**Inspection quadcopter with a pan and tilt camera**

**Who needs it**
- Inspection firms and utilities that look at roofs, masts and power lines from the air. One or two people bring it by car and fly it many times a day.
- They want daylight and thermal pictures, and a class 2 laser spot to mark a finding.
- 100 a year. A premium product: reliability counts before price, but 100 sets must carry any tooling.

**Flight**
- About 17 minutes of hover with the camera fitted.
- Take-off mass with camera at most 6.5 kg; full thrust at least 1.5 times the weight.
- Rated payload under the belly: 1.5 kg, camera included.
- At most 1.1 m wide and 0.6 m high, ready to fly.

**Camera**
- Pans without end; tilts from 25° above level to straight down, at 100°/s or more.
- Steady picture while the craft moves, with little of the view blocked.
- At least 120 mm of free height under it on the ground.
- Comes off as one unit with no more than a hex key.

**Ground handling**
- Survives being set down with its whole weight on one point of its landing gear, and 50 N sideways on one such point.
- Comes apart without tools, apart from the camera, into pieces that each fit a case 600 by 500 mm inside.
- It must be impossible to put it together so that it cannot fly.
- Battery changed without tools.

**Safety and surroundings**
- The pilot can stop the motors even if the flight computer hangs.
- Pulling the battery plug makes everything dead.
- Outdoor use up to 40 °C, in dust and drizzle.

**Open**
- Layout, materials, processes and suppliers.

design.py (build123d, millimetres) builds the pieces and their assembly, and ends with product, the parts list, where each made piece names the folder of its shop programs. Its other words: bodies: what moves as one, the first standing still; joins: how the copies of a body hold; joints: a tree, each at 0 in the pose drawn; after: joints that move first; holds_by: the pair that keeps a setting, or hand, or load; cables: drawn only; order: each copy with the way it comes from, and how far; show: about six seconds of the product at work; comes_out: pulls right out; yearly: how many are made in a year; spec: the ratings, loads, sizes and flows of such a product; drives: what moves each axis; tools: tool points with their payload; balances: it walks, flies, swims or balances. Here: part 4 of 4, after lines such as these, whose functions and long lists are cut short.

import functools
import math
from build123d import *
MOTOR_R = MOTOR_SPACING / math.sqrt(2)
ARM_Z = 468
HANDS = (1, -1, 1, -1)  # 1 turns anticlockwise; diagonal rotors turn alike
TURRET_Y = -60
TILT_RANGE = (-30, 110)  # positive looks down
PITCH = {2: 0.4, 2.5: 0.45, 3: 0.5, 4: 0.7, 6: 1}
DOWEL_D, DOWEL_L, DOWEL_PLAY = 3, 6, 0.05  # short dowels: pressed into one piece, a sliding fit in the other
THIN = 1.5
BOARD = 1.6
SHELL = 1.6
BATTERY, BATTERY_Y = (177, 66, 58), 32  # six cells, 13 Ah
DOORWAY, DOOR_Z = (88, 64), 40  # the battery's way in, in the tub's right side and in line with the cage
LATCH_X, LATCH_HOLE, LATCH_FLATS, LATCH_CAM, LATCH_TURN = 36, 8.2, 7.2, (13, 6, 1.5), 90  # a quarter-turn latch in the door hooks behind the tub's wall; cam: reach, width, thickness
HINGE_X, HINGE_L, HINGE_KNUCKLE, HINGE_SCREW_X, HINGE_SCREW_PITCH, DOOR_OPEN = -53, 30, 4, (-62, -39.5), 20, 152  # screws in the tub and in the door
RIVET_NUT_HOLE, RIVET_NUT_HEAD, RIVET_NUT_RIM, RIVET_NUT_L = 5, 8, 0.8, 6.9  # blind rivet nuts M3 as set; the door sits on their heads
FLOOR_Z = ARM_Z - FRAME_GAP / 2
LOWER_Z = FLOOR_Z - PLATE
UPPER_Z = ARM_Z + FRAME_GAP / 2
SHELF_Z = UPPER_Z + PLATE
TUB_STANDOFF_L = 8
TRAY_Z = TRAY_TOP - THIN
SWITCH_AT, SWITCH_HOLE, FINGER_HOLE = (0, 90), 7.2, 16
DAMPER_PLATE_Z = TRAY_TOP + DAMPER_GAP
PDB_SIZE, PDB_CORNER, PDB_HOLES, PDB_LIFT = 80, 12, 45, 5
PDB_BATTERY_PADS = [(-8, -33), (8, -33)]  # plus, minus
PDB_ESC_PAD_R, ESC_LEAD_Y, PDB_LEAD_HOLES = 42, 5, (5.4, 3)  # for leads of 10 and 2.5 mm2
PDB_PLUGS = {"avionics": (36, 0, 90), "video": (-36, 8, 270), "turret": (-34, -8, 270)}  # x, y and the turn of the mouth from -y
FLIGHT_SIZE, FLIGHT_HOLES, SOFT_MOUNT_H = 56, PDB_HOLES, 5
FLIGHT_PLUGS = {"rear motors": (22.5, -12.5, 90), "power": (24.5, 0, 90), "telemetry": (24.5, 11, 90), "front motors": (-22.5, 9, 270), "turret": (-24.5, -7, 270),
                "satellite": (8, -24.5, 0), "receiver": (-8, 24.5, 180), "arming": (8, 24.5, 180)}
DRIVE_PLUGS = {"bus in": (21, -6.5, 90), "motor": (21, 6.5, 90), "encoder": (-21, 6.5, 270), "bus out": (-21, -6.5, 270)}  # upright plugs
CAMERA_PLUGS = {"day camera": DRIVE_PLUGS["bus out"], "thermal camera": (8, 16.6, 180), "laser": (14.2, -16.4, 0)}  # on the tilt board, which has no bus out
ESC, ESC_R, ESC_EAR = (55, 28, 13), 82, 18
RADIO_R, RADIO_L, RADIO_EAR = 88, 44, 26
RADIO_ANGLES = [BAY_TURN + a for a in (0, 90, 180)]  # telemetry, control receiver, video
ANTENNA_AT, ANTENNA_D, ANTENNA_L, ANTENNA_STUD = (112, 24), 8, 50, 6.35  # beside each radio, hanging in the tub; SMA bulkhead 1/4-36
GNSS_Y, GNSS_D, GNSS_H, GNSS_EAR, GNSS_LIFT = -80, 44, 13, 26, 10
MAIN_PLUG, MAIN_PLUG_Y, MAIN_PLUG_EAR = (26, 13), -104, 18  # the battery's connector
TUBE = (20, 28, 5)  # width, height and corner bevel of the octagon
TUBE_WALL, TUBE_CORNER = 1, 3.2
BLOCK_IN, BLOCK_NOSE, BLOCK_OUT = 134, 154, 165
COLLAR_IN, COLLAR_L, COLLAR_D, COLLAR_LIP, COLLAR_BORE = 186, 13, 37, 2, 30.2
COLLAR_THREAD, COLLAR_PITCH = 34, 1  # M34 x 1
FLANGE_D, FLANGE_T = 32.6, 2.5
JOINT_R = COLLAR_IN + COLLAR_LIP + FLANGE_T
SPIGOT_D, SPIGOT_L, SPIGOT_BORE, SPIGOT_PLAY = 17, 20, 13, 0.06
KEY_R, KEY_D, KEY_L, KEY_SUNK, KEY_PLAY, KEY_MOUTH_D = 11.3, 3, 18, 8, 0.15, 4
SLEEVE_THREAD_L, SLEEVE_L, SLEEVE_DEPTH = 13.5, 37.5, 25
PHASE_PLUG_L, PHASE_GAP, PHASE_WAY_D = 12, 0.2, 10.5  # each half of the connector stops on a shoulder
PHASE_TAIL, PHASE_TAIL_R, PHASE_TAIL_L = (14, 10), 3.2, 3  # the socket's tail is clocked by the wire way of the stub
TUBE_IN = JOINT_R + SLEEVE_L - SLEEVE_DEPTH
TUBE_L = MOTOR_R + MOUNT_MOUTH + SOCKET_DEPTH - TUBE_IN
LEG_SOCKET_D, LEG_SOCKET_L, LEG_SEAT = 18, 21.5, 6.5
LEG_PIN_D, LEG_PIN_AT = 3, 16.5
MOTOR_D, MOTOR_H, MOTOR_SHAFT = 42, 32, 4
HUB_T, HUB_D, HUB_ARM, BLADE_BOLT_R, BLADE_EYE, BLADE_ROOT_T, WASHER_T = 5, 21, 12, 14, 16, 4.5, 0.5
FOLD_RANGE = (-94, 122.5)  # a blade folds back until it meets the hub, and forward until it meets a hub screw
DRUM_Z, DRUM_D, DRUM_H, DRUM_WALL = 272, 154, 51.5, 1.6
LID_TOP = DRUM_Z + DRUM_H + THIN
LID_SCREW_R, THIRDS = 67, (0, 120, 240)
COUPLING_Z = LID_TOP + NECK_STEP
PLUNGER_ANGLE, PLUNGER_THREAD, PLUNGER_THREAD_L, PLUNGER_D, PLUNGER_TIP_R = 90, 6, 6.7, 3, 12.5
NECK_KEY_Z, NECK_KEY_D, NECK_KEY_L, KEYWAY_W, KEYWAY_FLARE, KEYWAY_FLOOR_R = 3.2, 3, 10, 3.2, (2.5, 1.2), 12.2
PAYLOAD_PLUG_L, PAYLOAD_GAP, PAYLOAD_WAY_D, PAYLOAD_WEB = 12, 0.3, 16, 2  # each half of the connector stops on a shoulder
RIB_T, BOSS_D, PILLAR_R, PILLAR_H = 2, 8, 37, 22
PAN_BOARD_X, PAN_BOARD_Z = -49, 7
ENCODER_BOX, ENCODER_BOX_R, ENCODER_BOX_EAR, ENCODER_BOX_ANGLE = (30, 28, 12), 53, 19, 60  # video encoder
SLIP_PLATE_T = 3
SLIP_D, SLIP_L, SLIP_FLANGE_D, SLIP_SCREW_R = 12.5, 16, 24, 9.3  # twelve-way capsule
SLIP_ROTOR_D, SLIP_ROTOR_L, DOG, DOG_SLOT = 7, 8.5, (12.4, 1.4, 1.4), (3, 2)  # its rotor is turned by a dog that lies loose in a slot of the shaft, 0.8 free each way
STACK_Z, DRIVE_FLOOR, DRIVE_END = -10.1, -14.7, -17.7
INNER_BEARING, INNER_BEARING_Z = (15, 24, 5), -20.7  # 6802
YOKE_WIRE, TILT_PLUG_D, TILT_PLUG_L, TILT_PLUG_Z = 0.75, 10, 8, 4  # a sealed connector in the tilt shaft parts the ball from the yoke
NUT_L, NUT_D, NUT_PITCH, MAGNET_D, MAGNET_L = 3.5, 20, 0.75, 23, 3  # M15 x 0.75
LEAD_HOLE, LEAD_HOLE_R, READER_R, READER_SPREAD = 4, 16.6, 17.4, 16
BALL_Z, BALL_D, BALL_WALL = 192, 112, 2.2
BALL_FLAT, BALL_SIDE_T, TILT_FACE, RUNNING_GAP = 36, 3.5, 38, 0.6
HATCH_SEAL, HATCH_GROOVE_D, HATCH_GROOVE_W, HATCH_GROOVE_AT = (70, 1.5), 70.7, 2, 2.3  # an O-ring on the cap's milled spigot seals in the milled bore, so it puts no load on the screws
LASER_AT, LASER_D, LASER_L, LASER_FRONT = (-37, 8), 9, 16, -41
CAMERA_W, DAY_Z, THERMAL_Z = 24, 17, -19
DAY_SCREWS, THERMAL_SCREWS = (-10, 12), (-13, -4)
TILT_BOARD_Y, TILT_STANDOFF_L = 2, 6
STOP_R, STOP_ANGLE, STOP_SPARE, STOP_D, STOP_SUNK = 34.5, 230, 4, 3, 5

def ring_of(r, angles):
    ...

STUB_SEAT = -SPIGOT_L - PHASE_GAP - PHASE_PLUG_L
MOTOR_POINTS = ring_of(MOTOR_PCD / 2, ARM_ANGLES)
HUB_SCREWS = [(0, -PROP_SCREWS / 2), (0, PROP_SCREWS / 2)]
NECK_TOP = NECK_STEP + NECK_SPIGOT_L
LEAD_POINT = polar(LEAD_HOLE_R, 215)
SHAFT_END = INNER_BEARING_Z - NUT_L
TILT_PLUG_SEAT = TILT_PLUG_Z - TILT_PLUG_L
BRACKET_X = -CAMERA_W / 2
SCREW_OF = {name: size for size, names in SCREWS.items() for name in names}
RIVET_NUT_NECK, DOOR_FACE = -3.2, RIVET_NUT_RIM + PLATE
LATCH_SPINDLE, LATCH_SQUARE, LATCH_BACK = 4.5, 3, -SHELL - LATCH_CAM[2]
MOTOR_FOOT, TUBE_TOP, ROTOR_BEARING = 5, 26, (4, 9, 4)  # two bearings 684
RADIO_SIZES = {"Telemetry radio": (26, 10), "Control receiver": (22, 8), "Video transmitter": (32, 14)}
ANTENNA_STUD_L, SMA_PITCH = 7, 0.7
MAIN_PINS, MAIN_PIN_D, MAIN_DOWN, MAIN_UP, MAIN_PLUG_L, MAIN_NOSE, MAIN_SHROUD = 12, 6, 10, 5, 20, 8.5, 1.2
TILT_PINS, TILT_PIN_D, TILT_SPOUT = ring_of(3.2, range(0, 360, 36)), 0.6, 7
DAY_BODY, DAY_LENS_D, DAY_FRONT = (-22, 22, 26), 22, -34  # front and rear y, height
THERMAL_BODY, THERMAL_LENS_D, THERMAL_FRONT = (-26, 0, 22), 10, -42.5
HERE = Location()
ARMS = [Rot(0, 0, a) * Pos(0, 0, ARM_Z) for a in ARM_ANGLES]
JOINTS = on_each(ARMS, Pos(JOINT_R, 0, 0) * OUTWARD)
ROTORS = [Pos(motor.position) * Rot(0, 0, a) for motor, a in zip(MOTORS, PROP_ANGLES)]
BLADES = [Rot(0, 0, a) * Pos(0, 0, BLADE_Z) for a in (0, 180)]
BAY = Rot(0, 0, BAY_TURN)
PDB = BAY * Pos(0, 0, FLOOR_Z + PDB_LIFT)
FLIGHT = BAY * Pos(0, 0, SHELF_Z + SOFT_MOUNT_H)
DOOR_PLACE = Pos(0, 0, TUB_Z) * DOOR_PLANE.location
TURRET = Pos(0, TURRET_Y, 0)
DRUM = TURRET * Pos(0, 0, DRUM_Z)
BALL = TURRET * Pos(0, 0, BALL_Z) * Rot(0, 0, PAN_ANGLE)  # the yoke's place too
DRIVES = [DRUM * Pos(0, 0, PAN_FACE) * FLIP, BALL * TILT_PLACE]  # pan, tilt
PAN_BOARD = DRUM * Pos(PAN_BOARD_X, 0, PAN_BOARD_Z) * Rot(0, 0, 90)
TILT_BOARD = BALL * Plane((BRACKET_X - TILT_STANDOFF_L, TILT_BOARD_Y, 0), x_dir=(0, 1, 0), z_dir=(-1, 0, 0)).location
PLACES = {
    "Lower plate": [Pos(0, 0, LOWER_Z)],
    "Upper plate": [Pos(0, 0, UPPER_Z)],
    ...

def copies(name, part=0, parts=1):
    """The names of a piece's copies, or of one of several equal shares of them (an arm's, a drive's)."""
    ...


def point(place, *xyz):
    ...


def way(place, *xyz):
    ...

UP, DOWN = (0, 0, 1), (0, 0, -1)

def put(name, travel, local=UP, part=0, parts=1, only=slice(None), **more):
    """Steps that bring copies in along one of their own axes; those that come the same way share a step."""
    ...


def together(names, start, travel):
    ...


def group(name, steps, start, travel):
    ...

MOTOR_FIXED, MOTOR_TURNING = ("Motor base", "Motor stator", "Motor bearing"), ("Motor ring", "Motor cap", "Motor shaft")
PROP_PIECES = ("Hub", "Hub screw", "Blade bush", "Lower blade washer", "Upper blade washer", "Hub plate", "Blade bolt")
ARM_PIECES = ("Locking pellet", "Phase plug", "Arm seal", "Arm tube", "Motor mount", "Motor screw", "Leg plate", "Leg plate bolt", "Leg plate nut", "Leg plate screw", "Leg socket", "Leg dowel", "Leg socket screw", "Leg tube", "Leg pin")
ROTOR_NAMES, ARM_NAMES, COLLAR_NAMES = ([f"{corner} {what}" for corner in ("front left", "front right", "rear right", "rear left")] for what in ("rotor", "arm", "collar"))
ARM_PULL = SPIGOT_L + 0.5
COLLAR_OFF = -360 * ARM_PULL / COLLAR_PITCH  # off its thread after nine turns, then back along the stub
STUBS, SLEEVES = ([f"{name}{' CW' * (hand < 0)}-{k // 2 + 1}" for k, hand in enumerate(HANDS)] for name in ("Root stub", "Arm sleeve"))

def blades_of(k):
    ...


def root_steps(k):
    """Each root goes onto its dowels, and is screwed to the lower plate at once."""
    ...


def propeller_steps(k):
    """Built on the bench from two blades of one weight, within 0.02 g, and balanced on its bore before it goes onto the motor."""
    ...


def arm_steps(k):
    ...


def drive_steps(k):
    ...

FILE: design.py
def turret_steps():
    """Leads are threaded through shaft and yoke with bare crimped contacts, and get their housings after. The closed ball plugs into the yoke."""
    rear, side = way(BALL, 0, 1, 0), way(BALL, -1, 0, 0)
    optics = put("Camera bracket", 10) + put("Board standoff", 12) + put("Day camera", 20, (1, 0, 0)) + put("Thermal camera", 20, (1, 0, 0)) + put("Camera screw", 12)
    optics += put("Tilt board", 12) + put("Tilt board screw", 12)
    bezel = put("Thermal bezel", 10) + together(["Thermal window cell-1", "Thermal window-1"], way(PLACES["Thermal bezel"][0], *UP), 10)
    ball = put("Ball front", 10) + put("Ball insert", 70) + put("Stop pin", 12) + put("Day window", 15) + group("bezel", bezel, way(PLACES["Thermal bezel"][0], *UP), 12) + put("Laser pointer", 25, DOWN)
    ball += group("optics", optics, rear, 80) + put("Bracket screw", 65) + drive_steps(1)
    ball += group("ball cap", put("Ball cap", 10) + put("Ball seal", 10, DOWN), rear, 15) + put("Ball cap screw", 15) + put("Tilt socket", 15, DOWN)
    lid = put("Drum lid", 10) + put("Payload neck", 10) + put("Neck screw", 12) + put("Payload plug", 20) + put("Lid vent", 10)
    steps = put("Drum", 10) + put("Lid insert", 10) + put("Drum insert", 55) + drive_steps(0) + [{"put": copies("Drive board"), "path": [[0, 0, 22], [3, 0, 0], [0, 0, 33]]}] + put("Video encoder", 55) + put("Slip ring plate", 35) + put("Drum screw", 55)
    steps += together(["Slip ring body-1", "Slip ring rotor-1"], UP, 40) + put("Slip ring screw", 35) + put("Yoke", 20, DOWN) + put("Disc screw", 15)
    steps += group("ball", ball, side, 70) + put("Cheek screw", 12) + put("Lid gasket", 10) + group("lid", lid, UP, 15) + put("Lid screw", 12)
    return group("turret", steps, DOWN, 30) + together(["Plunger body-1", "Plunger pin-1"], way(PLACES["Plunger body"][0], *UP), 15) + group("lock", put("Lock screw", 10) + put("Lock washer", 15, DOWN), way(PLACES["Lock screw"][0], *UP), 20)


def assembly_order():
    order = put("Lower plate", 10) + put("Power board spacer", 10) + put("Power board", 10) + put("Stack post", 10) + put("Power board screw", 20)
    for name in ("Speed controller", *RADIO_SIZES, "Battery socket", "Unit screw", "Unit nut"):
        order += put(name, 20)
    order += put("Antenna", 12, DOWN) + put("Antenna nut", 10) + put("Tray post", 10, DOWN) + put("Tray post screw", 15, UP, 0, 2) + put("Cover post", 10) + put("Cover post screw", 15, UP, 0, 2)
    order += [step for k in range(4) for step in root_steps(k)]
    shelf = put("Upper plate", 10) + put("Satellite spacer", 10) + put("Satellite receiver", 10) + put("Satellite screw", 12)
    order += group("shelf", shelf, UP, 20) + put("Cover post screw", 15, UP, 1, 2) + put("Block bolt", 12, UP, 1, 2)
    order += put("Soft mount", 12) + put("Flight board", 10) + put("Flight board screw", 10)
    mount = put("Damper plate", 10) + put("Payload socket", 10, DOWN) + put("Payload socket screw", 15) + put("Payload receptacle", 35) + put("Payload key", 15) + put("Damper", 15, DOWN)
    tray = put("Tray", 10) + put("Tub standoff", 15) + put("Arming button", 20, DOWN) + put("Button nut", 12) + group("payload mount", mount, UP, 70)
    tray += group("cage", put("Battery cage", 10) + put("Cage pad", 65, DOWN), UP, 10) + put("Cage screw", 12) + put("Battery guide", 25, DOWN) + put("Guide screw", 15) + put("Cage nut", 10)
    order += group("tray", tray, DOWN, 30) + put("Tray post screw", 15, UP, 1, 2)
    order += group("tub", put("Tub", 10) + put("Rivet nut", 12), DOWN, 100) + put("Tub screw", 15) + [step for k in range(4) for step in arm_steps(k)]
    order += group("cover", put("Cover", 10) + put("Cover washer", 10, DOWN), UP, 60) + put("Cover screw", 15) + turret_steps()
    order += [step for k in range(4) for step in propeller_steps(k)]
    # The strap is stuck to the cage before the tub goes on, and is only closed here
    order += group("pack", put("Battery", 10) + put("Battery pull tab", 10), (1, 0, 0), 230) + [{"put": copies("Battery strap"), "in_place": "tied"}]
    order += [{"put": copies("Battery plug"), "path": [[0, 0, -MAIN_NOSE - 7], [0, 6, 0], [40, 0, 0]]}]
    out = way(DOOR_PLACE, *UP)
    door = put("Battery door", 10) + together(["Hinge fixed leaf-1", "Hinge moving leaf-1"], out, 10) + put("Leaf screw", 12) + put("Leaf nut", 10)
    door += put("Door strip", 10, DOWN) + together(["Latch housing-1", "Latch wing-1"], out, 10) + put("Latch cam", 10, DOWN) + put("Latch screw", 10)
    hook = {"at": point(DOOR_PLACE, DOORWAY[0] / 2, 0, -SHELL), "axis": way(DOOR_PLACE, 0, 1, 0), "angle": 3.5}  # the cam is hooked behind the wall first
    order += [{"group": "door", "steps": door}, {"put": ["@door"], "turn": hook, "path": [way(DOOR_PLACE, -6, 0, 0), way(DOOR_PLACE, 0, 0, 15)]}]
    return order + put("Hinge screw", 15)


def pairs(first, second, how):
    """Joins each copy of the first piece, or of a list, to its share of the second."""
    a, b = (copies(side) if isinstance(side, str) else side for side in (first, second))
    return [[a[k * len(a) // len(b)], copy, how] for k, copy in enumerate(b)]


def cable(d, colour, *runs):
    """runs: (body, place, points in that place); the cable passes each point heading midway between the legs before and after it."""
    stops = [(body, Vector(point(place, *p))) for body, place, points in runs for p in points]
    legs = [(b[1] - a[1]).normalized() for a, b in zip(stops, stops[1:])]
    heads = [(a + b).normalized() for a, b in zip([legs[0]] + legs, legs + [legs[-1]])]
    return {"d": d, "finish": f"{colour} rubber", "through": [[body, [round(v, 2) for v in p], [round(v, 3) for v in head]] for (body, p), head in zip(stops, heads)]}


def mouth(board, plug):
    """The run out of a plug that lies at a board's edge."""
    x, y, turn = plug
    return "frame", board * Pos(x, y, BOARD + 1.6) * Rot(0, 0, turn), [(0, -2, 0), (0, -10, 0)]


def upright(body, board, name, into=False):
    x, y, _ = (DRIVE_PLUGS | CAMERA_PLUGS)[name]
    return body, board, [(x, y, BOARD + 3), (x, y, BOARD + 6)][::-1 if into else 1]


def into(run):
    return run[0], run[1], run[2][::-1]


def fixed(*points):
    return "frame", HERE, points


def in_bay(*points):
    return "frame", BAY, points


def harness():
    # A lead of several cores (a bus, a pair, a coaxial line) is drawn as one cable, and without its plugs
    wires, pad_z = [], PDB_LIFT + BOARD
    for arm, name in zip(ARMS, ARM_NAMES):
        low = FLOOR_Z - ARM_Z
        for y, colour in ((-ESC_LEAD_Y, "red"), (ESC_LEAD_Y, "black")):
            wires.append(cable(3, colour, ("frame", arm, [(PDB_ESC_PAD_R, y, low + pad_z + 1.5), (ESC_R - ESC[0] / 2, y, low + pad_z + 1.5)])))
        for y in (-2.7, 0, 2.7):
            wires.append(cable(2.5, "black", ("frame", arm, [(ESC_R + ESC[0] / 2, y, low + 9), (BLOCK_IN - 16, y, low + 10), (BLOCK_IN, y, -1), (BLOCK_IN + 12, y, 0), (JOINT_R + STUB_SEAT - PHASE_TAIL_L, y, 0)])))
            rise = [(MOTOR_R + x, y, z) for x, z in ((-90, 0), (-62, 0.5), (-45, 5), (-32, 9), (-21, 9.5), (-11, 9.5))]
            wires.append(cable(2.5, "black", (name, arm, [(JOINT_R - SPIGOT_L + PHASE_PLUG_L, y, 0), (TUBE_IN + 10, y, 0), *rise])))
    top, plug, end = FLOOR_Z + MAIN_UP, FLOOR_Z - MAIN_DOWN - MAIN_PLUG_L, -BATTERY[0] / 2
    loops = ([(-6, MAIN_PLUG_Y, plug - 8), (0, -106, 398), (17, -112, 385), (37, -112, 381.5), (50, -102, 381.5), (52, end, 381.5)],
             [(6, MAIN_PLUG_Y, plug - 5), (10, -106, 406), (21, -111, 395), (35, -110, 390), (42.5, -100, 389), (43, end, 389)])  # the pack's own leads
    for (x, y), pin, loop, colour in zip(PDB_BATTERY_PADS, (-MAIN_PINS / 2, MAIN_PINS / 2), loops, ("red", "black")):
        arch = [(pin, MAIN_PLUG_Y + 1, top + 5), (pin, MAIN_PLUG_Y + 9, top + 16), (x, MAIN_PLUG_Y + 25, top + 19), (x, y - 17, top + 19), (x, y - 4, top + 12)]
        wires.append(cable(6, colour, in_bay((pin, MAIN_PLUG_Y, top), *arch, (x, y, FLOOR_Z + pad_z + 1))))
        wires.append(cable(6, colour, in_bay((pin, MAIN_PLUG_Y, plug), *loop)))
    board = {name: mouth(FLIGHT, plug) for name, plug in FLIGHT_PLUGS.items()}
    supply = {name: mouth(PDB, plug) for name, plug in PDB_PLUGS.items()}
    esc_z, over, gap = FLOOR_Z + ESC[2], SHELF_Z + 6, ARM_Z + 6
    telemetry, receiver, video = (FLOOR_Z + height for _, height in RADIO_SIZES.values())
    wires.append(cable(2, "red", board["power"], in_bay((50, 0, over - 1), (59, 0, UPPER_Z - 4), (57, 0, ARM_Z - 2)), into(supply["avionics"])))
    wires.append(cable(2, "grey", board["telemetry"], in_bay((50, 11, over), (66, 10, UPPER_Z - 3), (73, 8, ARM_Z), (74, 7, telemetry))))
    wires.append(cable(2, "grey", board["receiver"], in_bay((-8, 50, over), (-7, 66, UPPER_Z - 3), (-6, 73, ARM_Z), (-6, 74, receiver))))
    wires.append(cable(2, "grey", board["satellite"], fixed((43, 2, over + 2), (43, -20, over + 5), (30, -48, SHELF_Z + 13), (14, GNSS_Y + 17, SHELF_Z + GNSS_LIFT + 4))))
    wires.append(cable(1.6, "grey", board["arming"], fixed((-48, 12, over), (-61, 17, UPPER_Z - 2), (-61, 27, gap + 2), (-46, 50, gap + 1), (-31, 70, gap - 3), (-25, 78, LOWER_Z), (-18, 86, 425),
                                                           (-3, SWITCH_AT[1], TRAY_Z + 30), (-2, SWITCH_AT[1], TRAY_Z + 18))))
    for t in (-1, 1):
        rear = [(48, 2 * t - 11, over), (61, 10 * t - 5.5, UPPER_Z - 2), (58, 30 * t, gap + 2), (46, 41 * t, gap - 3), (42, 42 * t, esc_z)]
        front = [(-48, 11.5 + t, over), (-62, 14 + 2 * t, UPPER_Z - 2), *[(-66, 4, gap + 2), (-66, -14, gap + 1)] * (t < 0), (-58, 30 * t, gap + 1), (-46, 41 * t, gap - 3), (-42, 42 * t, esc_z)]
        wires += [cable(1.4, "white", board[name], in_bay(*run)) for name, run in (("rear motors", rear), ("front motors", front))]
    for angle, case in zip(RADIO_ANGLES, (telemetry, receiver, video)):
        stud = LOWER_Z + ANTENNA_STUD_L
        coax = [(*ANTENNA_AT, stud), (*ANTENNA_AT, stud + 3), (110, 20, case + 7), (105, 12, case + 7), (103, 8, case + 3), (103, 8, case)]
        wires.append(cable(1.2, "black", ("frame", Rot(0, 0, angle), coax)))
    wires.append(cable(2, "red", supply["video"], in_bay((-56, 9, FLOOR_Z + 8), (-RADIO_R + RADIO_L / 2, 9, FLOOR_Z + 8))))

    def to_turret(x, y, side):
        """Down through the lower plate to the payload receptacle, with slack for the dampers."""
        return fixed((x, y, LOWER_Z - 3), (0.8 * x, y + 4, 428), (side + 0.1 * x, TURRET_Y, 405), (side, TURRET_Y, DAMPER_PLATE_Z + 2), (side, TURRET_Y, LID_TOP + NECK_TOP + PAYLOAD_PLUG_L))

    wires.append(cable(2, "red", supply["turret"], in_bay((-56, -11, FLOOR_Z + 6)), to_turret(14, -61, 0)))
    wires.append(cable(2, "grey", board["turret"], in_bay((-50, -13, over), (-61, -18, UPPER_Z - 2), (-62, -19, ARM_Z)), to_turret(19, -62, 3)))
    wires.append(cable(2, "blue", in_bay((-76, 12, video), (-75, 13, video + 5), (-67, 17, video + 8), (-60.5, 18, video)), to_turret(-16, -60, -3)))

    def in_drum(*points):
        return "frame", DRUM, points

    plug, slip, box = LID_TOP + NECK_TOP - PAYLOAD_PLUG_L - DRUM_Z, PILLAR_H + SLIP_PLATE_T + SLIP_L - 3.5, PAN_BOARD_Z + ENCODER_BOX[2]
    wires.append(cable(1.8, "red", in_drum((-2, 0, plug), (-2.5, 0, plug - 5), (-7, 1.5, plug - 11.5), (-22, 9, plug - 16), (-38, 19, 33), (-42.5, 21, 21)), upright("frame", PAN_BOARD, "bus in", True)))
    wires.append(cable(1.8, "blue", in_drum((2, 1, plug), (2.5, 1, plug - 5), (7, 4, plug - 11.5), (18, 18, plug - 18), (25, 35, 30), (26, 37, box))))
    wires.append(cable(1.6, "blue", in_drum((2, 5.8, slip), (5, 15, slip), (14, 35, 35), (18, 43, 27), (18, 44, box))))
    for y, colour in ((1, "red"), (0, "black"), (-1, "grey")):
        wires.append(cable(YOKE_WIRE, colour, upright("frame", PAN_BOARD, "bus out"), in_drum((-42, y - 21, 21), (-34, y - 16, 33), (-18, y - 6, slip), (-6, y - 1.5, slip))))
    phases = [(LEAD_POINT[0] + x, LEAD_POINT[1] + y, y) for x, y in ring_of(0.55, THIRDS)]
    for x, y, aside in phases:
        over_drive = [(u, v + 2 * aside, w) for u, v, w in ((-18, 10.5, 20), (-34, 14, 25), (-50, 19.5, 25), (-55.5, 21, 18.5))]
        wires.append(cable(0.9, "black", ("frame", DRIVES[0], [(x, y, DRIVE_FLOOR + 1), (x, y, DRIVE_END - 1.2)]), in_drum(*over_drive), upright("frame", PAN_BOARD, "motor", True)))
    wires.append(cable(1.4, "white", in_drum((0, READER_R + 2.4, 17.5), (0, 26, 18), (-2, 33, 24.5), (-16, 31, 32), (-40, 5, 32), (-53, -17, 27), (-55.5, -21, 18.5)), upright("frame", PAN_BOARD, "encoder", True)))

    def in_ball(*points):
        return "ball", BALL, points

    def through_yoke(y):
        slip_end = DRUM_Z + PILLAR_H + SLIP_PLATE_T - SLIP_ROTOR_L - BALL_Z
        route = [(-0.5, slip_end), (-0.5, 71), (1.2, 66.6), (6, 64.9), (14, 64.3), (21, 62.3), (29, 60.2), (36, 56.5), (40.3, 48), (42.3, 39), (44.3, 32.5), (46.1, 27), (48, 20), (49.2, 12), (49.2, TILT_SPOUT)]
        return "yoke", BALL, [(x, y, z) for x, z in route]

    def through_shaft(y):
        return "yoke", BALL, [(TILT_FACE + z, y, 0) for z in (TILT_PLUG_SEAT, SHAFT_END + 2)]

    lane = YOKE_WIRE + 0.03
    for k, colour in zip(range(2, -3, -1), ("red", "black", "grey", "blue", "blue")):
        wires.append(cable(YOKE_WIRE, colour, through_yoke(k * lane)))
    for y, colour in ((2 * lane, "red"), (lane, "black"), (0, "grey")):
        behind = [(u, v, w + y - 1) for u, v, w in ((6, 5, -1.5), (2, 14, -2), (0, 27, -2), (-8, 36, 1), (-20, 38, 4), (-29, 33, 6.5), (-30.5, 26, 6.5))]
        wires.append(cable(YOKE_WIRE, colour, through_shaft(y), in_ball(*behind), upright("ball", TILT_BOARD, "bus in", True)))
    wires.append(cable(YOKE_WIRE, "blue", through_shaft(-lane), in_ball((9, 3, 0.5), (7, 16, 0.5), (6, 29, 2), (4, 35, 10), (2, 30, DAY_Z), (2, DAY_BODY[1], DAY_Z))))
    wires.append(cable(YOKE_WIRE, "blue", through_shaft(-2 * lane), in_ball((7, 1, -2.5), (4, 10, -5), (2, 16, -12), (1, 11, THERMAL_Z), (1, THERMAL_BODY[1], THERMAL_Z))))
    for x, y, aside in phases:
        behind = [(u, v, w + 2 * aside) for u, v, w in ((8, 15, -12), (1, 28, -9), (-8, 37, -7), (-20, 39, -6.5), (-29.5, 34, -6.5), (-31, 26.5, -6.5))]
        wires.append(cable(0.9, "black", ("ball", DRIVES[1], [(x, y, DRIVE_FLOOR + 1), (x, y, DRIVE_END - 2)]), in_ball(*behind), upright("ball", TILT_BOARD, "motor", True)))
    wires.append(cable(1.4, "white", in_ball((TILT_FACE + SHAFT_END, READER_R, 0), (9, 19, -1), (4, 29, -6), (-6, 40, -12), (-24, 39, -13), (-36, 24, -12), (-39, 0, -9), (-33, -16, -6.5)), upright("ball", TILT_BOARD, "encoder", True)))
    runs = {"laser": [(-30, 14, 17), (-36, 3, 18), (-39, -10, 13), (-37.5, -19, 8.5), (LASER_AT[0], LASER_FRONT + LASER_L, LASER_AT[1])],
            "day camera": [(-30, -16, 8), (-33, -5, 11), (-32, 22, 12), (-23, 35, 14), (-10, 36, 16), (-5, 30, DAY_Z), (-5, DAY_BODY[1], DAY_Z)],
            "thermal camera": [(-29.5, 14, -17), (-28, 26, -18), (-20, 33, -18), (-9, 31, THERMAL_Z), (-6, 20, THERMAL_Z), (-6, THERMAL_BODY[1], THERMAL_Z)]}
    return wires + [cable(1.2, "red", upright("ball", TILT_BOARD, name), in_ball(*run)) for name, run in runs.items()]


def thread(d, start, end, male=False, pitch=None):
    return {"male": male, "d": d, "pitch": pitch or PITCH[d], "from": list(start), "to": list(end)}


def made(name, material, finish, **more):
    return {name: {"folder": name.lower().replace(" ", "_"), "material": material, "finish": finish, **more}}


def unit(bought, material, finish, grams, **more):
    return {"bought": bought, "material": material, "finish": finish, "grams": grams, **more}


ALLOY, STRONG_ALLOY, BLACK, CARBON, SATIN = "aluminium 6061-T6", "aluminium 7075-T6", "#1c1d1f anodised aluminium", "#2a2b2c anodised aluminium", "#1d1f20 plastic"
BLACK_ZINC = "#232426 zinc steel"
OUTRUNNER = "brushless outrunner motor 3514, 380 KV, 22.2 V 30 A, shaft 4"
TORQUE_MOTOR = "frameless torque motor 40 x 8, bore 17, 0.1 N m"
ENCODER = "magnetic encoder ring and reader 23, bore 20, absolute 14 bit, 3.3 V"
SLIP_RING = "capsule slip ring 12.5 with drive dog, twelve ways of 2 A"
THERMAL_WINDOW = "germanium window 7.5 in aluminium cell"
DOOR_HINGE = "butt hinge 30 long, glass-filled nylon, steel pin"
DOOR_LATCH = "snap-in quarter-turn wing latch for an 8 hole, with detent at both ends of its turn"
PLUNGER = "indexing plunger M6, pin 3, stroke 3.5, sprung 3 to 10 N, stainless steel"
SLEEVE_THREAD = [thread(COLLAR_THREAD, (0, 0, 0), (0, 0, SLEEVE_THREAD_L), True, COLLAR_PITCH)]

PIECES = {
    **made("Cover", "ABS", SATIN), **made("Tub", "ABS", SATIN), **made("Battery door", "ABS", SATIN), **made("Battery cage", "aluminium 5052-H32", BLACK), **made("Battery guide", "PA12", "#505254 plastic"),
    **made("Lower plate", STRONG_ALLOY, CARBON), **made("Upper plate", STRONG_ALLOY, CARBON), **made("Tray", ALLOY, CARBON), **made("Damper plate", ALLOY, CARBON),
    **made("Tray post", ALLOY, BLACK), **made("Cover post", ALLOY, BLACK), **made("Stack post", ALLOY, BLACK),
    **made("Root block", ALLOY, BLACK), **made("Root stub", ALLOY, BLACK), **made("Root stub CW", ALLOY, BLACK),
    **made("Collar", ALLOY, BLACK, threads=[thread(COLLAR_THREAD, (0, 0, COLLAR_L), (0, 0, COLLAR_LIP + FLANGE_T), pitch=COLLAR_PITCH)]),
    **made("Arm sleeve", ALLOY, BLACK, threads=SLEEVE_THREAD), **made("Arm sleeve CW", ALLOY, BLACK, threads=SLEEVE_THREAD),
    **made("Motor mount", STRONG_ALLOY, BLACK), **made("Blade bush", "stainless steel 303", "stainless steel"),
    **made("Leg plate", STRONG_ALLOY, BLACK), **made("Leg socket", ALLOY, BLACK), **made("Leg tube", STRONG_ALLOY, CARBON),
    "Front foot": {"folder": "foot", "material": "rubber EPDM", "finish": "#e0221c rubber"},
    "Rear foot": {"folder": "foot", "material": "rubber EPDM", "finish": "black rubber"},
    **made("Hub", STRONG_ALLOY, BLACK), **made("Hub plate", STRONG_ALLOY, BLACK), **made("Blade CCW", "PA6-GF30", "#48494b plastic"), **made("Blade CW", "PA6-GF30", "#48494b plastic"),
    **made("Payload socket", ALLOY, BLACK), **made("Payload neck", ALLOY, BLACK), **made("Drum lid", STRONG_ALLOY, "#55565c anodised aluminium"), **made("Slip ring plate", ALLOY, BLACK),
    **made("Drum", "PA12", "#2c2d36 paint"), **made("Yoke", "PA12", "#19191d paint"), **made("Ball front", "PA12", "#19191d paint"), **made("Ball cap", "PA12", "#19191d paint"),
    **made("Thermal bezel", "ABS", "#0e0e18 plastic"), **made("Camera bracket", "aluminium 5052-H32", BLACK),
    **made("Drive housing", ALLOY, BLACK), **made("Drive cap", ALLOY, BLACK), **made("Rotor spacer", ALLOY, "aluminium"),
    **made("Drive shaft", STRONG_ALLOY, "aluminium", threads=[thread(INNER_BEARING[0], (0, 0, SHAFT_END), (0, 0, INNER_BEARING_Z), True, NUT_PITCH)]),
    **made("Drive nut", "brass C360", "brass", threads=[thread(INNER_BEARING[0], (0, 0, 0), (0, 0, NUT_L), pitch=NUT_PITCH)]),
    **made("Power board", "FR4", "green"), **made("Flight board", "FR4", "green"), **made("Drive board", "FR4", "green"), **made("Tilt board", "FR4", "green"),  # each is lacquered against damp after its test, which is not listed
    # Screws are of class 10.9 in black zinc; those without a lock nut, the soft mounts' studs and the drive nuts go in with threadlocker, which is not listed
    **{name: {"bought": f"{standard} M{d}x{length}", "finish": BLACK_ZINC} for name, (standard, d, length) in SCREW_OF.items()},
    **{name: {"bought": "ISO10511 M3", "finish": BLACK_ZINC} for name in ("Leaf nut", "Unit nut", "Leg plate nut", "Cage nut")},
    "Rivet nut": unit("blind rivet nut M3, flat head, as set in a thin wall", "zinc steel", "zinc steel", 0.9, threads=[thread(3, (0, 0, RIVET_NUT_NECK), (0, 0, -RIVET_NUT_L))]),
    "Latch housing": unit(DOOR_LATCH, "PA6-GF30", "black plastic", 0.5), "Latch wing": unit(DOOR_LATCH, "zinc", BLACK_ZINC, 2, threads=[thread(2, (0, 0, LATCH_BACK + 0.1), (0, 0, LATCH_BACK + 5))]),
    "Latch cam": unit("flat cam for a quarter-turn latch, reach 13, square 3", "zinc steel", "zinc steel", 0.9),
    "Door strip": unit("self-adhesive foam strip 3 x 1.2, 56 long", "foam", "black foam", 0.05),
    "Hinge fixed leaf": unit(DOOR_HINGE, "PA6-GF30", "black plastic", 1.5), "Hinge moving leaf": unit(DOOR_HINGE, "PA6-GF30", "black plastic", 1.1),
    "Arm tube": unit(f"octagonal carbon fibre tube {TUBE[0]} x {TUBE[1]} x {TUBE_WALL}, cut to {TUBE_L:.0f}", "carbon fibre", "#2a2b2c plastic", 19.5),
    "Plunger body": unit(PLUNGER, "stainless steel 303", "blackened steel", 3, threads=[thread(PLUNGER_THREAD, (0, 0, 0), (0, 0, -PLUNGER_THREAD_L), True)]),
    "Plunger pin": unit(PLUNGER, "stainless steel 303", "black plastic", 2),
    "Lock washer": unit("ribbed safety washer M4, 7 x 4.3 x 0.8, captive on its screw", "spring steel", BLACK_ZINC, 0.15),
    "Locking pellet": unit("nylon thread-locking pellet 3 x 3", "PA6", "white plastic", 0.02),
    "Cover washer": unit("self-adhesive rubber washer 8 x 3.2 x 0.5", "rubber EPDM", "black rubber", 0.03),
    **{name: unit("acetal thrust washer 6.2 x 12 x 0.5", "acetal (POM)", "black plastic", 0.06) for name in ("Lower blade washer", "Upper blade washer")},
    "Lid insert": {"bought": "INSERT M3x4"}, "Drum insert": {"bought": "INSERT M2.5x4"}, "Ball insert": {"bought": "INSERT M2.5x4"},
    "Tub standoff": {"bought": f"STANDOFF M3x{TUB_STANDOFF_L}"}, "Board standoff": {"bought": f"STANDOFF M2.5x{TILT_STANDOFF_L}"},
    "Arm dowel": unit(f"hardened dowel pin {KEY_D} m6 x {KEY_L}, stainless steel, ISO 8734", "stainless steel 420", "steel", 1),
    **{name: {"bought": f"ISO2338 {DOWEL_D}x{DOWEL_L}"} for name in ("Block dowel", "Leg dowel")}, "Payload key": {"bought": f"ISO2338 {NECK_KEY_D}x{NECK_KEY_L}"},
    "Leg pin": {"bought": f"ISO2338 {LEG_PIN_D}x{LEG_SOCKET_D}"}, "Stop pin": {"bought": f"ISO2338 {STOP_D}x8"},
    "Arm seal": {"bought": "ORING 15x1"}, "Ball seal": {"bought": "ORING {}x{}".format(*HATCH_SEAL)},
    **{f"{name} bearing {ring}": {"bought": f"BEARING {size}"} for name, size in (("Output", 6803), ("Tail", 6802)) for ring in ("outer", "inner")},
    "Block bush": unit("rubber cable bush for a 15 hole, 9 long", "rubber EPDM", "black rubber", 0.6), "Lead bush": unit("rubber cable bush for a 4 hole, 3 long", "rubber EPDM", "black rubber", 0.05),
    "Lid gasket": unit("self-adhesive EPDM foam strip 3 x 3, 462 long, butted", "foam", "black foam", 0.6), "Lid vent": unit("snap-in breather vent for a 6 hole, with membrane", "PA6", "black plastic", 0.4),
    "Tilt plug": unit("sealed ten-pole micro connector plug 2 A, 10 round, with leads", "PA6", "black plastic", 1), "Tilt socket": unit("ten-pole micro connector socket 2 A, 10 round, angled", "PA6", "black plastic", 1),
    "Power board spacer": unit("nylon spacer M3 x 5, outside 6", "PA6", "white plastic", 0.1),
    "Satellite spacer": unit("aluminium round spacer M3 x 10, threaded, outside 6", "aluminium", "aluminium", 0.6, threads=[thread(3, (0, 0, 0), (0, 0, GNSS_LIFT))]),
    "Soft mount": unit("anti-vibration standoff M3, 7 x 5, stud and tapped hole", "steel and rubber", "black rubber", 0.9,
                       threads=[thread(3, (0, 0, 0), (0, 0, -6), True), thread(3, (0, 0, SOFT_MOUNT_H), (0, 0, SOFT_MOUNT_H - 4))]),
    "Damper": unit("gimbal damping ball 18 x 12, 1500 g", "silicone", "black rubber", 2.6),
    "Battery strap": unit("hook and loop battery strap 20 x 600", "fabric", "black fabric", 8, flexible=True),
    "Cage pad": unit("self-adhesive foam strip 20 x 4, 30 long", "foam", "black foam", 0.3), "Battery pull tab": unit("self-adhesive pull ribbon 20 wide, with loop", "fabric", "red fabric", 0.8, flexible=True),
    "Battery": unit("semi-solid lithium pack 22.2 V 13 Ah 10 C, with 125 A fuse, protection board and thermistor", "semi-solid lithium cells", "#30343c plastic", 1350),
    "Battery socket": unit("keyed two-pole panel connector 150 A, shrouded 6 mm pins", "PA6", "yellow plastic", 13), "Battery plug": unit("keyed two-pole anti-spark connector 150 A, recessed female contacts", "PA6", "yellow plastic", 14),
    "Phase socket": unit("keyed three-pole motor connector socket 30 A, 17 round, floating contacts", "PA6", "yellow plastic", 4), "Phase plug": unit("keyed three-pole motor connector plug 30 A, 13 round", "PA6", "yellow plastic", 3),
    "Payload receptacle": unit("keyed eight-pole connector socket 3 A a pole, 20 round, floating contacts", "PA6", "black plastic", 5), "Payload plug": unit("keyed eight-pole connector plug 3 A a pole, 20 round", "PA6", "black plastic", 5),
    "Arming button": unit("latching panel push button M7, 5 V signal, with red LED", "PA6", "red plastic", 4, threads=[thread(7, (0, 0, -THIN), (0, 0, 3), True, 0.75)]),
    "Button nut": unit("panel nut M7 x 0.75", "brass", "nickel", 0.7, threads=[thread(7, (0, 0, 0), (0, 0, 2), pitch=0.75)]),
    "Speed controller": unit("brushless speed controller 22.2 V 40 A, in finned case with thermal pad", "aluminium", "#b02020 anodised aluminium", 36),
    "Telemetry radio": unit("telemetry radio module 868 MHz, 5 V 0.5 W", "ABS", "#404448 plastic", 14),
    "Control receiver": unit("radio control receiver module 2.4 GHz with a switched output, 5 V 0.3 W", "ABS", "#404448 plastic", 10),
    "Video transmitter": unit("video transmitter module 5.8 GHz, 7 to 26 V, 4 W", "aluminium", "aluminium", 32),
    "Antenna": unit("wideband stub antenna 8 x 50 on an SMA bulkhead, with its lead", "brass in TPE", "black plastic", 5, threads=[thread(ANTENNA_STUD, (0, 0, ANTENNA_STUD_L), (0, 0, 0), True, SMA_PITCH)]),
    "Antenna nut": unit("SMA panel nut 1/4-36", "brass", "nickel", 0.4, threads=[thread(ANTENNA_STUD, (0, 0, 0), (0, 0, 2), pitch=SMA_PITCH)]),
    "Satellite receiver": unit("satellite receiver module with compass, 5 V 0.4 W", "ABS", "#d8d8d8 plastic", 30),
    "Video encoder": unit("two-channel video encoder module 12 V 2 W", "aluminium", "aluminium", 18),
    "Motor base": unit(OUTRUNNER, "aluminium", "aluminium", 18, threads=[thread(3, (x, y, 0), (x, y, MOTOR_FOOT)) for x, y in MOTOR_POINTS]),
    "Motor stator": unit(OUTRUNNER, "copper on silicon steel", "copper", 70), "Motor bearing": unit(OUTRUNNER, "bearing steel", "steel", 1),
    "Motor ring": unit(OUTRUNNER, "steel with neodymium magnets", "#151515 paint", 40), "Motor shaft": unit(OUTRUNNER, "hardened steel", "steel", 4),
    "Motor cap": unit(OUTRUNNER, "aluminium", "chrome", 9, threads=[thread(3, (x, y, MOTOR_H), (x, y, TUBE_TOP + 0.4)) for x, y in HUB_SCREWS]),
    "Torque stator": unit(TORQUE_MOTOR, "laminated silicon steel", "steel", 29.5), "Torque winding": unit(TORQUE_MOTOR, "copper, potted", "copper", 15),
    "Torque rotor": unit(TORQUE_MOTOR, "steel ring with neodymium magnets", "nickel", 22.4),
    "Encoder ring": unit(ENCODER, "bonded ferrite", "#303030 plastic", 1.2), "Encoder reader": unit(ENCODER, "PA6", "#205030 plastic", 1),
    "Slip ring body": unit(SLIP_RING, "PC", "black plastic", 5), "Slip ring rotor": unit(SLIP_RING, "PC with gold rings", "brass", 3),
    "Day camera": unit("daylight zoom camera module 1080p, 12 V 2 W", "aluminium and glass", "#08080c plastic", 55, threads=[thread(2, (BRACKET_X, y, 0), (BRACKET_X + 4, y, 0)) for y in DAY_SCREWS]),

    "Thermal camera": unit("thermal camera module 320 x 256, 4.3 mm lens, 12 V 1 W", "aluminium and germanium", "#202024 plastic", 28, threads=[thread(2, (BRACKET_X, y, 0), (BRACKET_X + 4, y, 0)) for y in THERMAL_SCREWS]),
    "Laser pointer": unit("laser pointer module 9 x 16, class 2, 12 V 0.2 W", "brass", "brass", 5),
    "Day window": unit("optical glass window 28 x 2", "glass", "#0c1018 glass", 3),
    "Thermal window cell": unit(THERMAL_WINDOW, "aluminium", "aluminium", 0.4), "Thermal window": unit(THERMAL_WINDOW, "germanium", "#282838 glass", 0.5),
}

SHAFT_PIECES = ("Drive shaft", "Output bearing inner", "Tail bearing inner", "Rotor spacer", "Torque rotor", "Drive nut", "Encoder ring")
HOUSING_PIECES = ("Drive housing", "Lead bush", "Drive cap", "Drive cap screw", "Drive screw", "Torque stator", "Torque winding", "Output bearing outer", "Tail bearing outer", "Encoder reader", "Reader screw")
BALL_PIECES = ("Ball front", "Ball cap", "Ball seal", "Ball insert", "Bracket screw", "Ball cap screw", "Stop pin", "Day window", "Thermal bezel", "Thermal window cell", "Thermal window", "Laser pointer",
               "Camera bracket", "Day camera", "Thermal camera", "Camera screw", "Board standoff", "Tilt board", "Tilt board screw")
# The bearings of pan and tilt are sealed ones, and the tilt drive's flange and cap and the neck's flange lie on sealant, which is not listed
# The laser is bonded in a jig that holds its spot on the day camera's line of sight while the glue sets.
JOINS = [("Root block", STUBS, "glue"), ("Root block", "Block dowel", "press"), (SLEEVES, "Locking pellet", "press"), ("Tub", "Rivet nut", "crimp"), ("Battery door", "Latch housing", "snap"), ("Battery door", "Door strip", "glue"), ("Cover", "Cover washer", "glue"),
         ("Battery cage", "Cage pad", "glue"), ("Battery", "Battery pull tab", "glue"), ("Leg socket", "Leg dowel", "press"), ("Payload socket", "Payload key", "press"),
         ("Drum", "Lid gasket", "glue"), ("Drum lid", "Lid vent", "snap"), (["Drive shaft-2"], "Tilt plug", "glue"),
         (STUBS, "Arm dowel", "press"), (STUBS, "Phase socket", "glue"), (SLEEVES, "Phase plug", "glue"), (SLEEVES, "Arm tube", "glue"),
         ("Motor mount", "Arm tube", "glue"), ("Leg socket", "Leg tube", "glue"), ("Leg socket", "Leg pin", "press"), ("Tray", "Tub standoff", "press"), ("Tray", "Damper", "snap"), ("Damper plate", "Damper", "snap"),
         ("Battery cage", "Battery strap", "glue"), ("Battery socket", "Battery plug", "press"),
         ("Payload socket", "Payload receptacle", "glue"), ("Payload neck", "Payload plug", "glue"), ("Drum", "Lid insert", "press"), ("Drum", "Drum insert", "press"),
         ("Drive housing", "Torque stator", "glue"), ("Drive shaft", "Torque rotor", "glue"), ("Drive nut", "Encoder ring", "glue"), ("Drive cap", "Output bearing outer", "press"),
         ("Drive shaft", "Output bearing inner", "press"), ("Drive housing", "Tail bearing outer", "press"), ("Drive shaft", "Tail bearing inner", "press"),
         ("Ball front", "Ball insert", "press"), ("Ball front", "Stop pin", "glue"), ("Ball front", "Day window", "glue"), ("Ball front", "Thermal bezel", "glue"), ("Thermal bezel", "Thermal window cell", "glue"),
         ("Thermal window cell", "Thermal window", "glue"), ("Root block", "Block bush", "snap"), ("Drive housing", "Lead bush", "snap"),
         ("Ball front", "Laser pointer", "glue"), ("Camera bracket", "Board standoff", "press")]
ALL_FEET = copies("Front foot") + copies("Rear foot")
SPINS = dict(zip(ROTOR_NAMES, HANDS))
FOLDS = [(f"{name} blade {n + 1}", name, blades_of(k)[n], ROTORS[k] * BLADES[n]) for k, name in enumerate(ROTOR_NAMES) for n in range(2)]

product = {
    "name": "Inspection quadcopter with pan and tilt ball camera",
    "yearly": 100,
    "pieces": PIECES,
    "bodies": {
        "frame": ["Lower plate-1"],
        **{name: copies("Collar", k, 4) for k, name in enumerate(COLLAR_NAMES)},
        **{name: [c for piece in ARM_PIECES + MOTOR_FIXED for c in copies(piece, k, 4)] + [SLEEVES[k], ALL_FEET[k]] for k, name in enumerate(ARM_NAMES)},
        **{name: [c for piece in MOTOR_TURNING + PROP_PIECES for c in copies(piece, k, 4)] for k, name in enumerate(ROTOR_NAMES)},
        **{name: [copy] for name, _, copy, _ in FOLDS},
        "door": [c for piece in ("Battery door", "Door strip", "Latch housing", "Hinge moving leaf", "Leaf screw", "Leaf nut") for c in copies(piece)],
        "latch": ["Latch wing-1", "Latch cam-1", "Latch screw-1"],
        "yoke": [c for piece in ("Yoke", "Disc screw", "Cheek screw", "Slip ring rotor", "Tilt plug", "Tilt socket", *SHAFT_PIECES) for c in copies(piece)],
        "ball": [c for piece in BALL_PIECES for c in copies(piece)] + [c for piece in HOUSING_PIECES for c in copies(piece, 1, 2)],
    },
    "joins": [join for row in JOINS for join in pairs(*row)] + [[leg, foot, "press"] for leg, foot in zip(copies("Leg tube"), ALL_FEET)],
    # Each blade swings freely on its bush, folds for transport, and is flung straight in flight.
    "joints": [
        *[{"name": name, "type": "screw", "on": ARM_NAMES[k], "moves": name, "at": point(JOINTS[k], 0, 0, 0), "axis": way(JOINTS[k], *UP), "pitch": COLLAR_PITCH, "range": [COLLAR_OFF, 0], "comes_out": True}
          for k, name in enumerate(COLLAR_NAMES)],
        *[{"name": name, "type": "slide", "on": "frame", "moves": name, "at": point(JOINTS[k], 0, 0, 0), "axis": way(JOINTS[k], *UP), "range": [0, ARM_PULL], "comes_out": True,
           "after": {COLLAR_NAMES[k]: COLLAR_OFF}, "holds_by": [f"Collar-{k + 1}", SLEEVES[k]]} for k, name in enumerate(ARM_NAMES)],
        *[{"name": name, "type": "hinge", "on": ARM_NAMES[k], "moves": name, "at": point(ROTORS[k], 0, 0, 0), "axis": [0, 0, 1]} for k, name in enumerate(ROTOR_NAMES)],
        *[{"name": name, "type": "hinge", "on": rotor, "moves": name, "at": point(place, BLADE_BOLT_R, 0, 0), "axis": [0, 0, SPINS[rotor]], "range": list(FOLD_RANGE), "holds_by": "load"}
          for name, rotor, _, place in FOLDS],
        {"name": "latch", "type": "hinge", "on": "door", "moves": "latch", "at": point(DOOR_PLACE, LATCH_X, 0, 0), "axis": way(DOOR_PLACE, *UP), "range": [0, LATCH_TURN],
         "holds_by": ["Latch housing-1", "Latch wing-1"]},
        {"name": "door", "type": "hinge", "on": "frame", "moves": "door", "at": point(DOOR_PLACE, HINGE_X, 0, DOOR_FACE), "axis": way(DOOR_PLACE, 0, -1, 0), "range": [0, DOOR_OPEN],
         "after": {"latch": LATCH_TURN}, "holds_by": "hand"},
        {"name": "pan", "type": "hinge", "on": "frame", "moves": "yoke", "at": point(DRIVES[0], 0, 0, 0), "axis": [0, 0, 1]},
        {"name": "tilt", "type": "hinge", "on": "yoke", "moves": "ball", "at": point(BALL, 0, 0, 0), "axis": way(BALL, 1, 0, 0), "range": list(TILT_RANGE)}],
    # Rotors: 380 rpm/V is 0.025 N m/A, so 18 A gives 0.45 N m and 30 A 0.75; 7000 rpm.
    # Pan and tilt are direct drives of 0.088 N m/A and 6 ohm: 12 V drives 1.7 A, which gives 0.15 N m.
    "drives": [{"joint": name, "by": [f"Motor stator-{k + 1}", f"Motor ring-{k + 1}"], "rated": 0.45, "peak": 0.75, "speed": 42000} for k, name in enumerate(ROTOR_NAMES)] + [
        {"joint": "pan", "by": ["Torque stator-1", "Torque rotor-1"], "rated": 0.1, "peak": 0.15, "speed": 120},
        {"joint": "tilt", "by": ["Torque rotor-2", "Torque stator-2"], "rated": 0.1, "peak": 0.15, "speed": 120}],
    "tools": [{"on": "Payload socket-1", "at": point(TURRET, 0, 0, COUPLING_Z), "payload_kg": 1.5},  # the turret is this payload, and takes 0.85 kg of it
              {"on": "Day camera-1", "at": point(BALL, 0, DAY_FRONT, DAY_Z), "payload_kg": 0}],
    "balances": True,
    # 22.2 V, 38 A in hover, 80 A at full thrust and 120 A with all four motors at their peak: battery (125 A fuse, 10 mm2 leads), 150 A anti-spark plug, power board (shunt),
    #   then a lead pair to each 40 A speed controller, whose three phases pass the plug in the arm's coupling to the motor. Pulling the battery plug isolates everything.
    # 22.2 V, 0.2 A, behind a 1 A fuse of its own: the video transmitter.
    # 5 V, 2 A, behind a 2 A fuse of its own: converter on the power board, to the flight board (gyro, accelerometer, barometer, buzzer), and through it to satellite receiver,
    #   control receiver and telemetry radio.
    # 12 V, 5 A, behind a 4 A fuse of its own, for the turret alone, which takes 4 A with both axes at their peak: converter on the power board, through two pins a pole of the payload plug
    #   to the video encoder and the pan board; 2 A go on through two ways a pole of slip ring and tilt plug to the tilt board. Commands come by CAN.
    # Pan board and tilt board each feed their torque motor (1.7 A, its stall current) and read its encoder. The tilt board stands on the camera bracket and carries the gyro that both axes
    #   steady the line of sight by. It feeds and commands each camera by a serial lead, and switches the laser, which is off unless the pilot holds it on.
    # Each of the two drivers has a current limit that works without the processor: it lets the rated current pass, and the peak for a moment, and rests a stalled motor between tries.
    # The four throttle lines pass a gate that is held open by the control receiver's own switched output, through the arming button: either cuts the motors without the processor.
    #   The button is lit while the gate is open. There are no brakes and no fans.
    # On each board, sockets of unlike pin-out differ in series or number of pins, so that no lead fits where it would do harm.
    "cables": harness(),
    "order": assembly_order(),
    "show": [{"move": {name: 720 * spin for name, spin in SPINS.items()}, "seconds": 1.2, "steady": True},
             {"move": {**{name: 1800 * spin for name, spin in SPINS.items()}, "pan": 70, "tilt": 40}, "seconds": 1.4, "steady": True},
             {"move": {**{name: 3240 * spin for name, spin in SPINS.items()}, "pan": -120, "tilt": 90}, "seconds": 1.9, "steady": True},
             {"move": {**{name: 4320 * spin for name, spin in SPINS.items()}, "pan": 0, "tilt": 0}, "seconds": 1.5, "steady": True}],
    "spec": {"grams": 5700, "volts": 22.2, "watts": 840, "run_hours": 0.283,
             "loads": [{"on": "Motor base-1", "newtons": 24.5, "way": [0, 0, 1]},  # full thrust, the same on each arm
                       {"on": "Front foot-1", "newtons": 56, "way": [0, 0, 1]},  # the whole craft set down on one foot
                       {"on": "Front foot-2", "newtons": 50, "way": way(ARMS[1], 0, 1, 0)}]},  # a foot that catches sideways
}
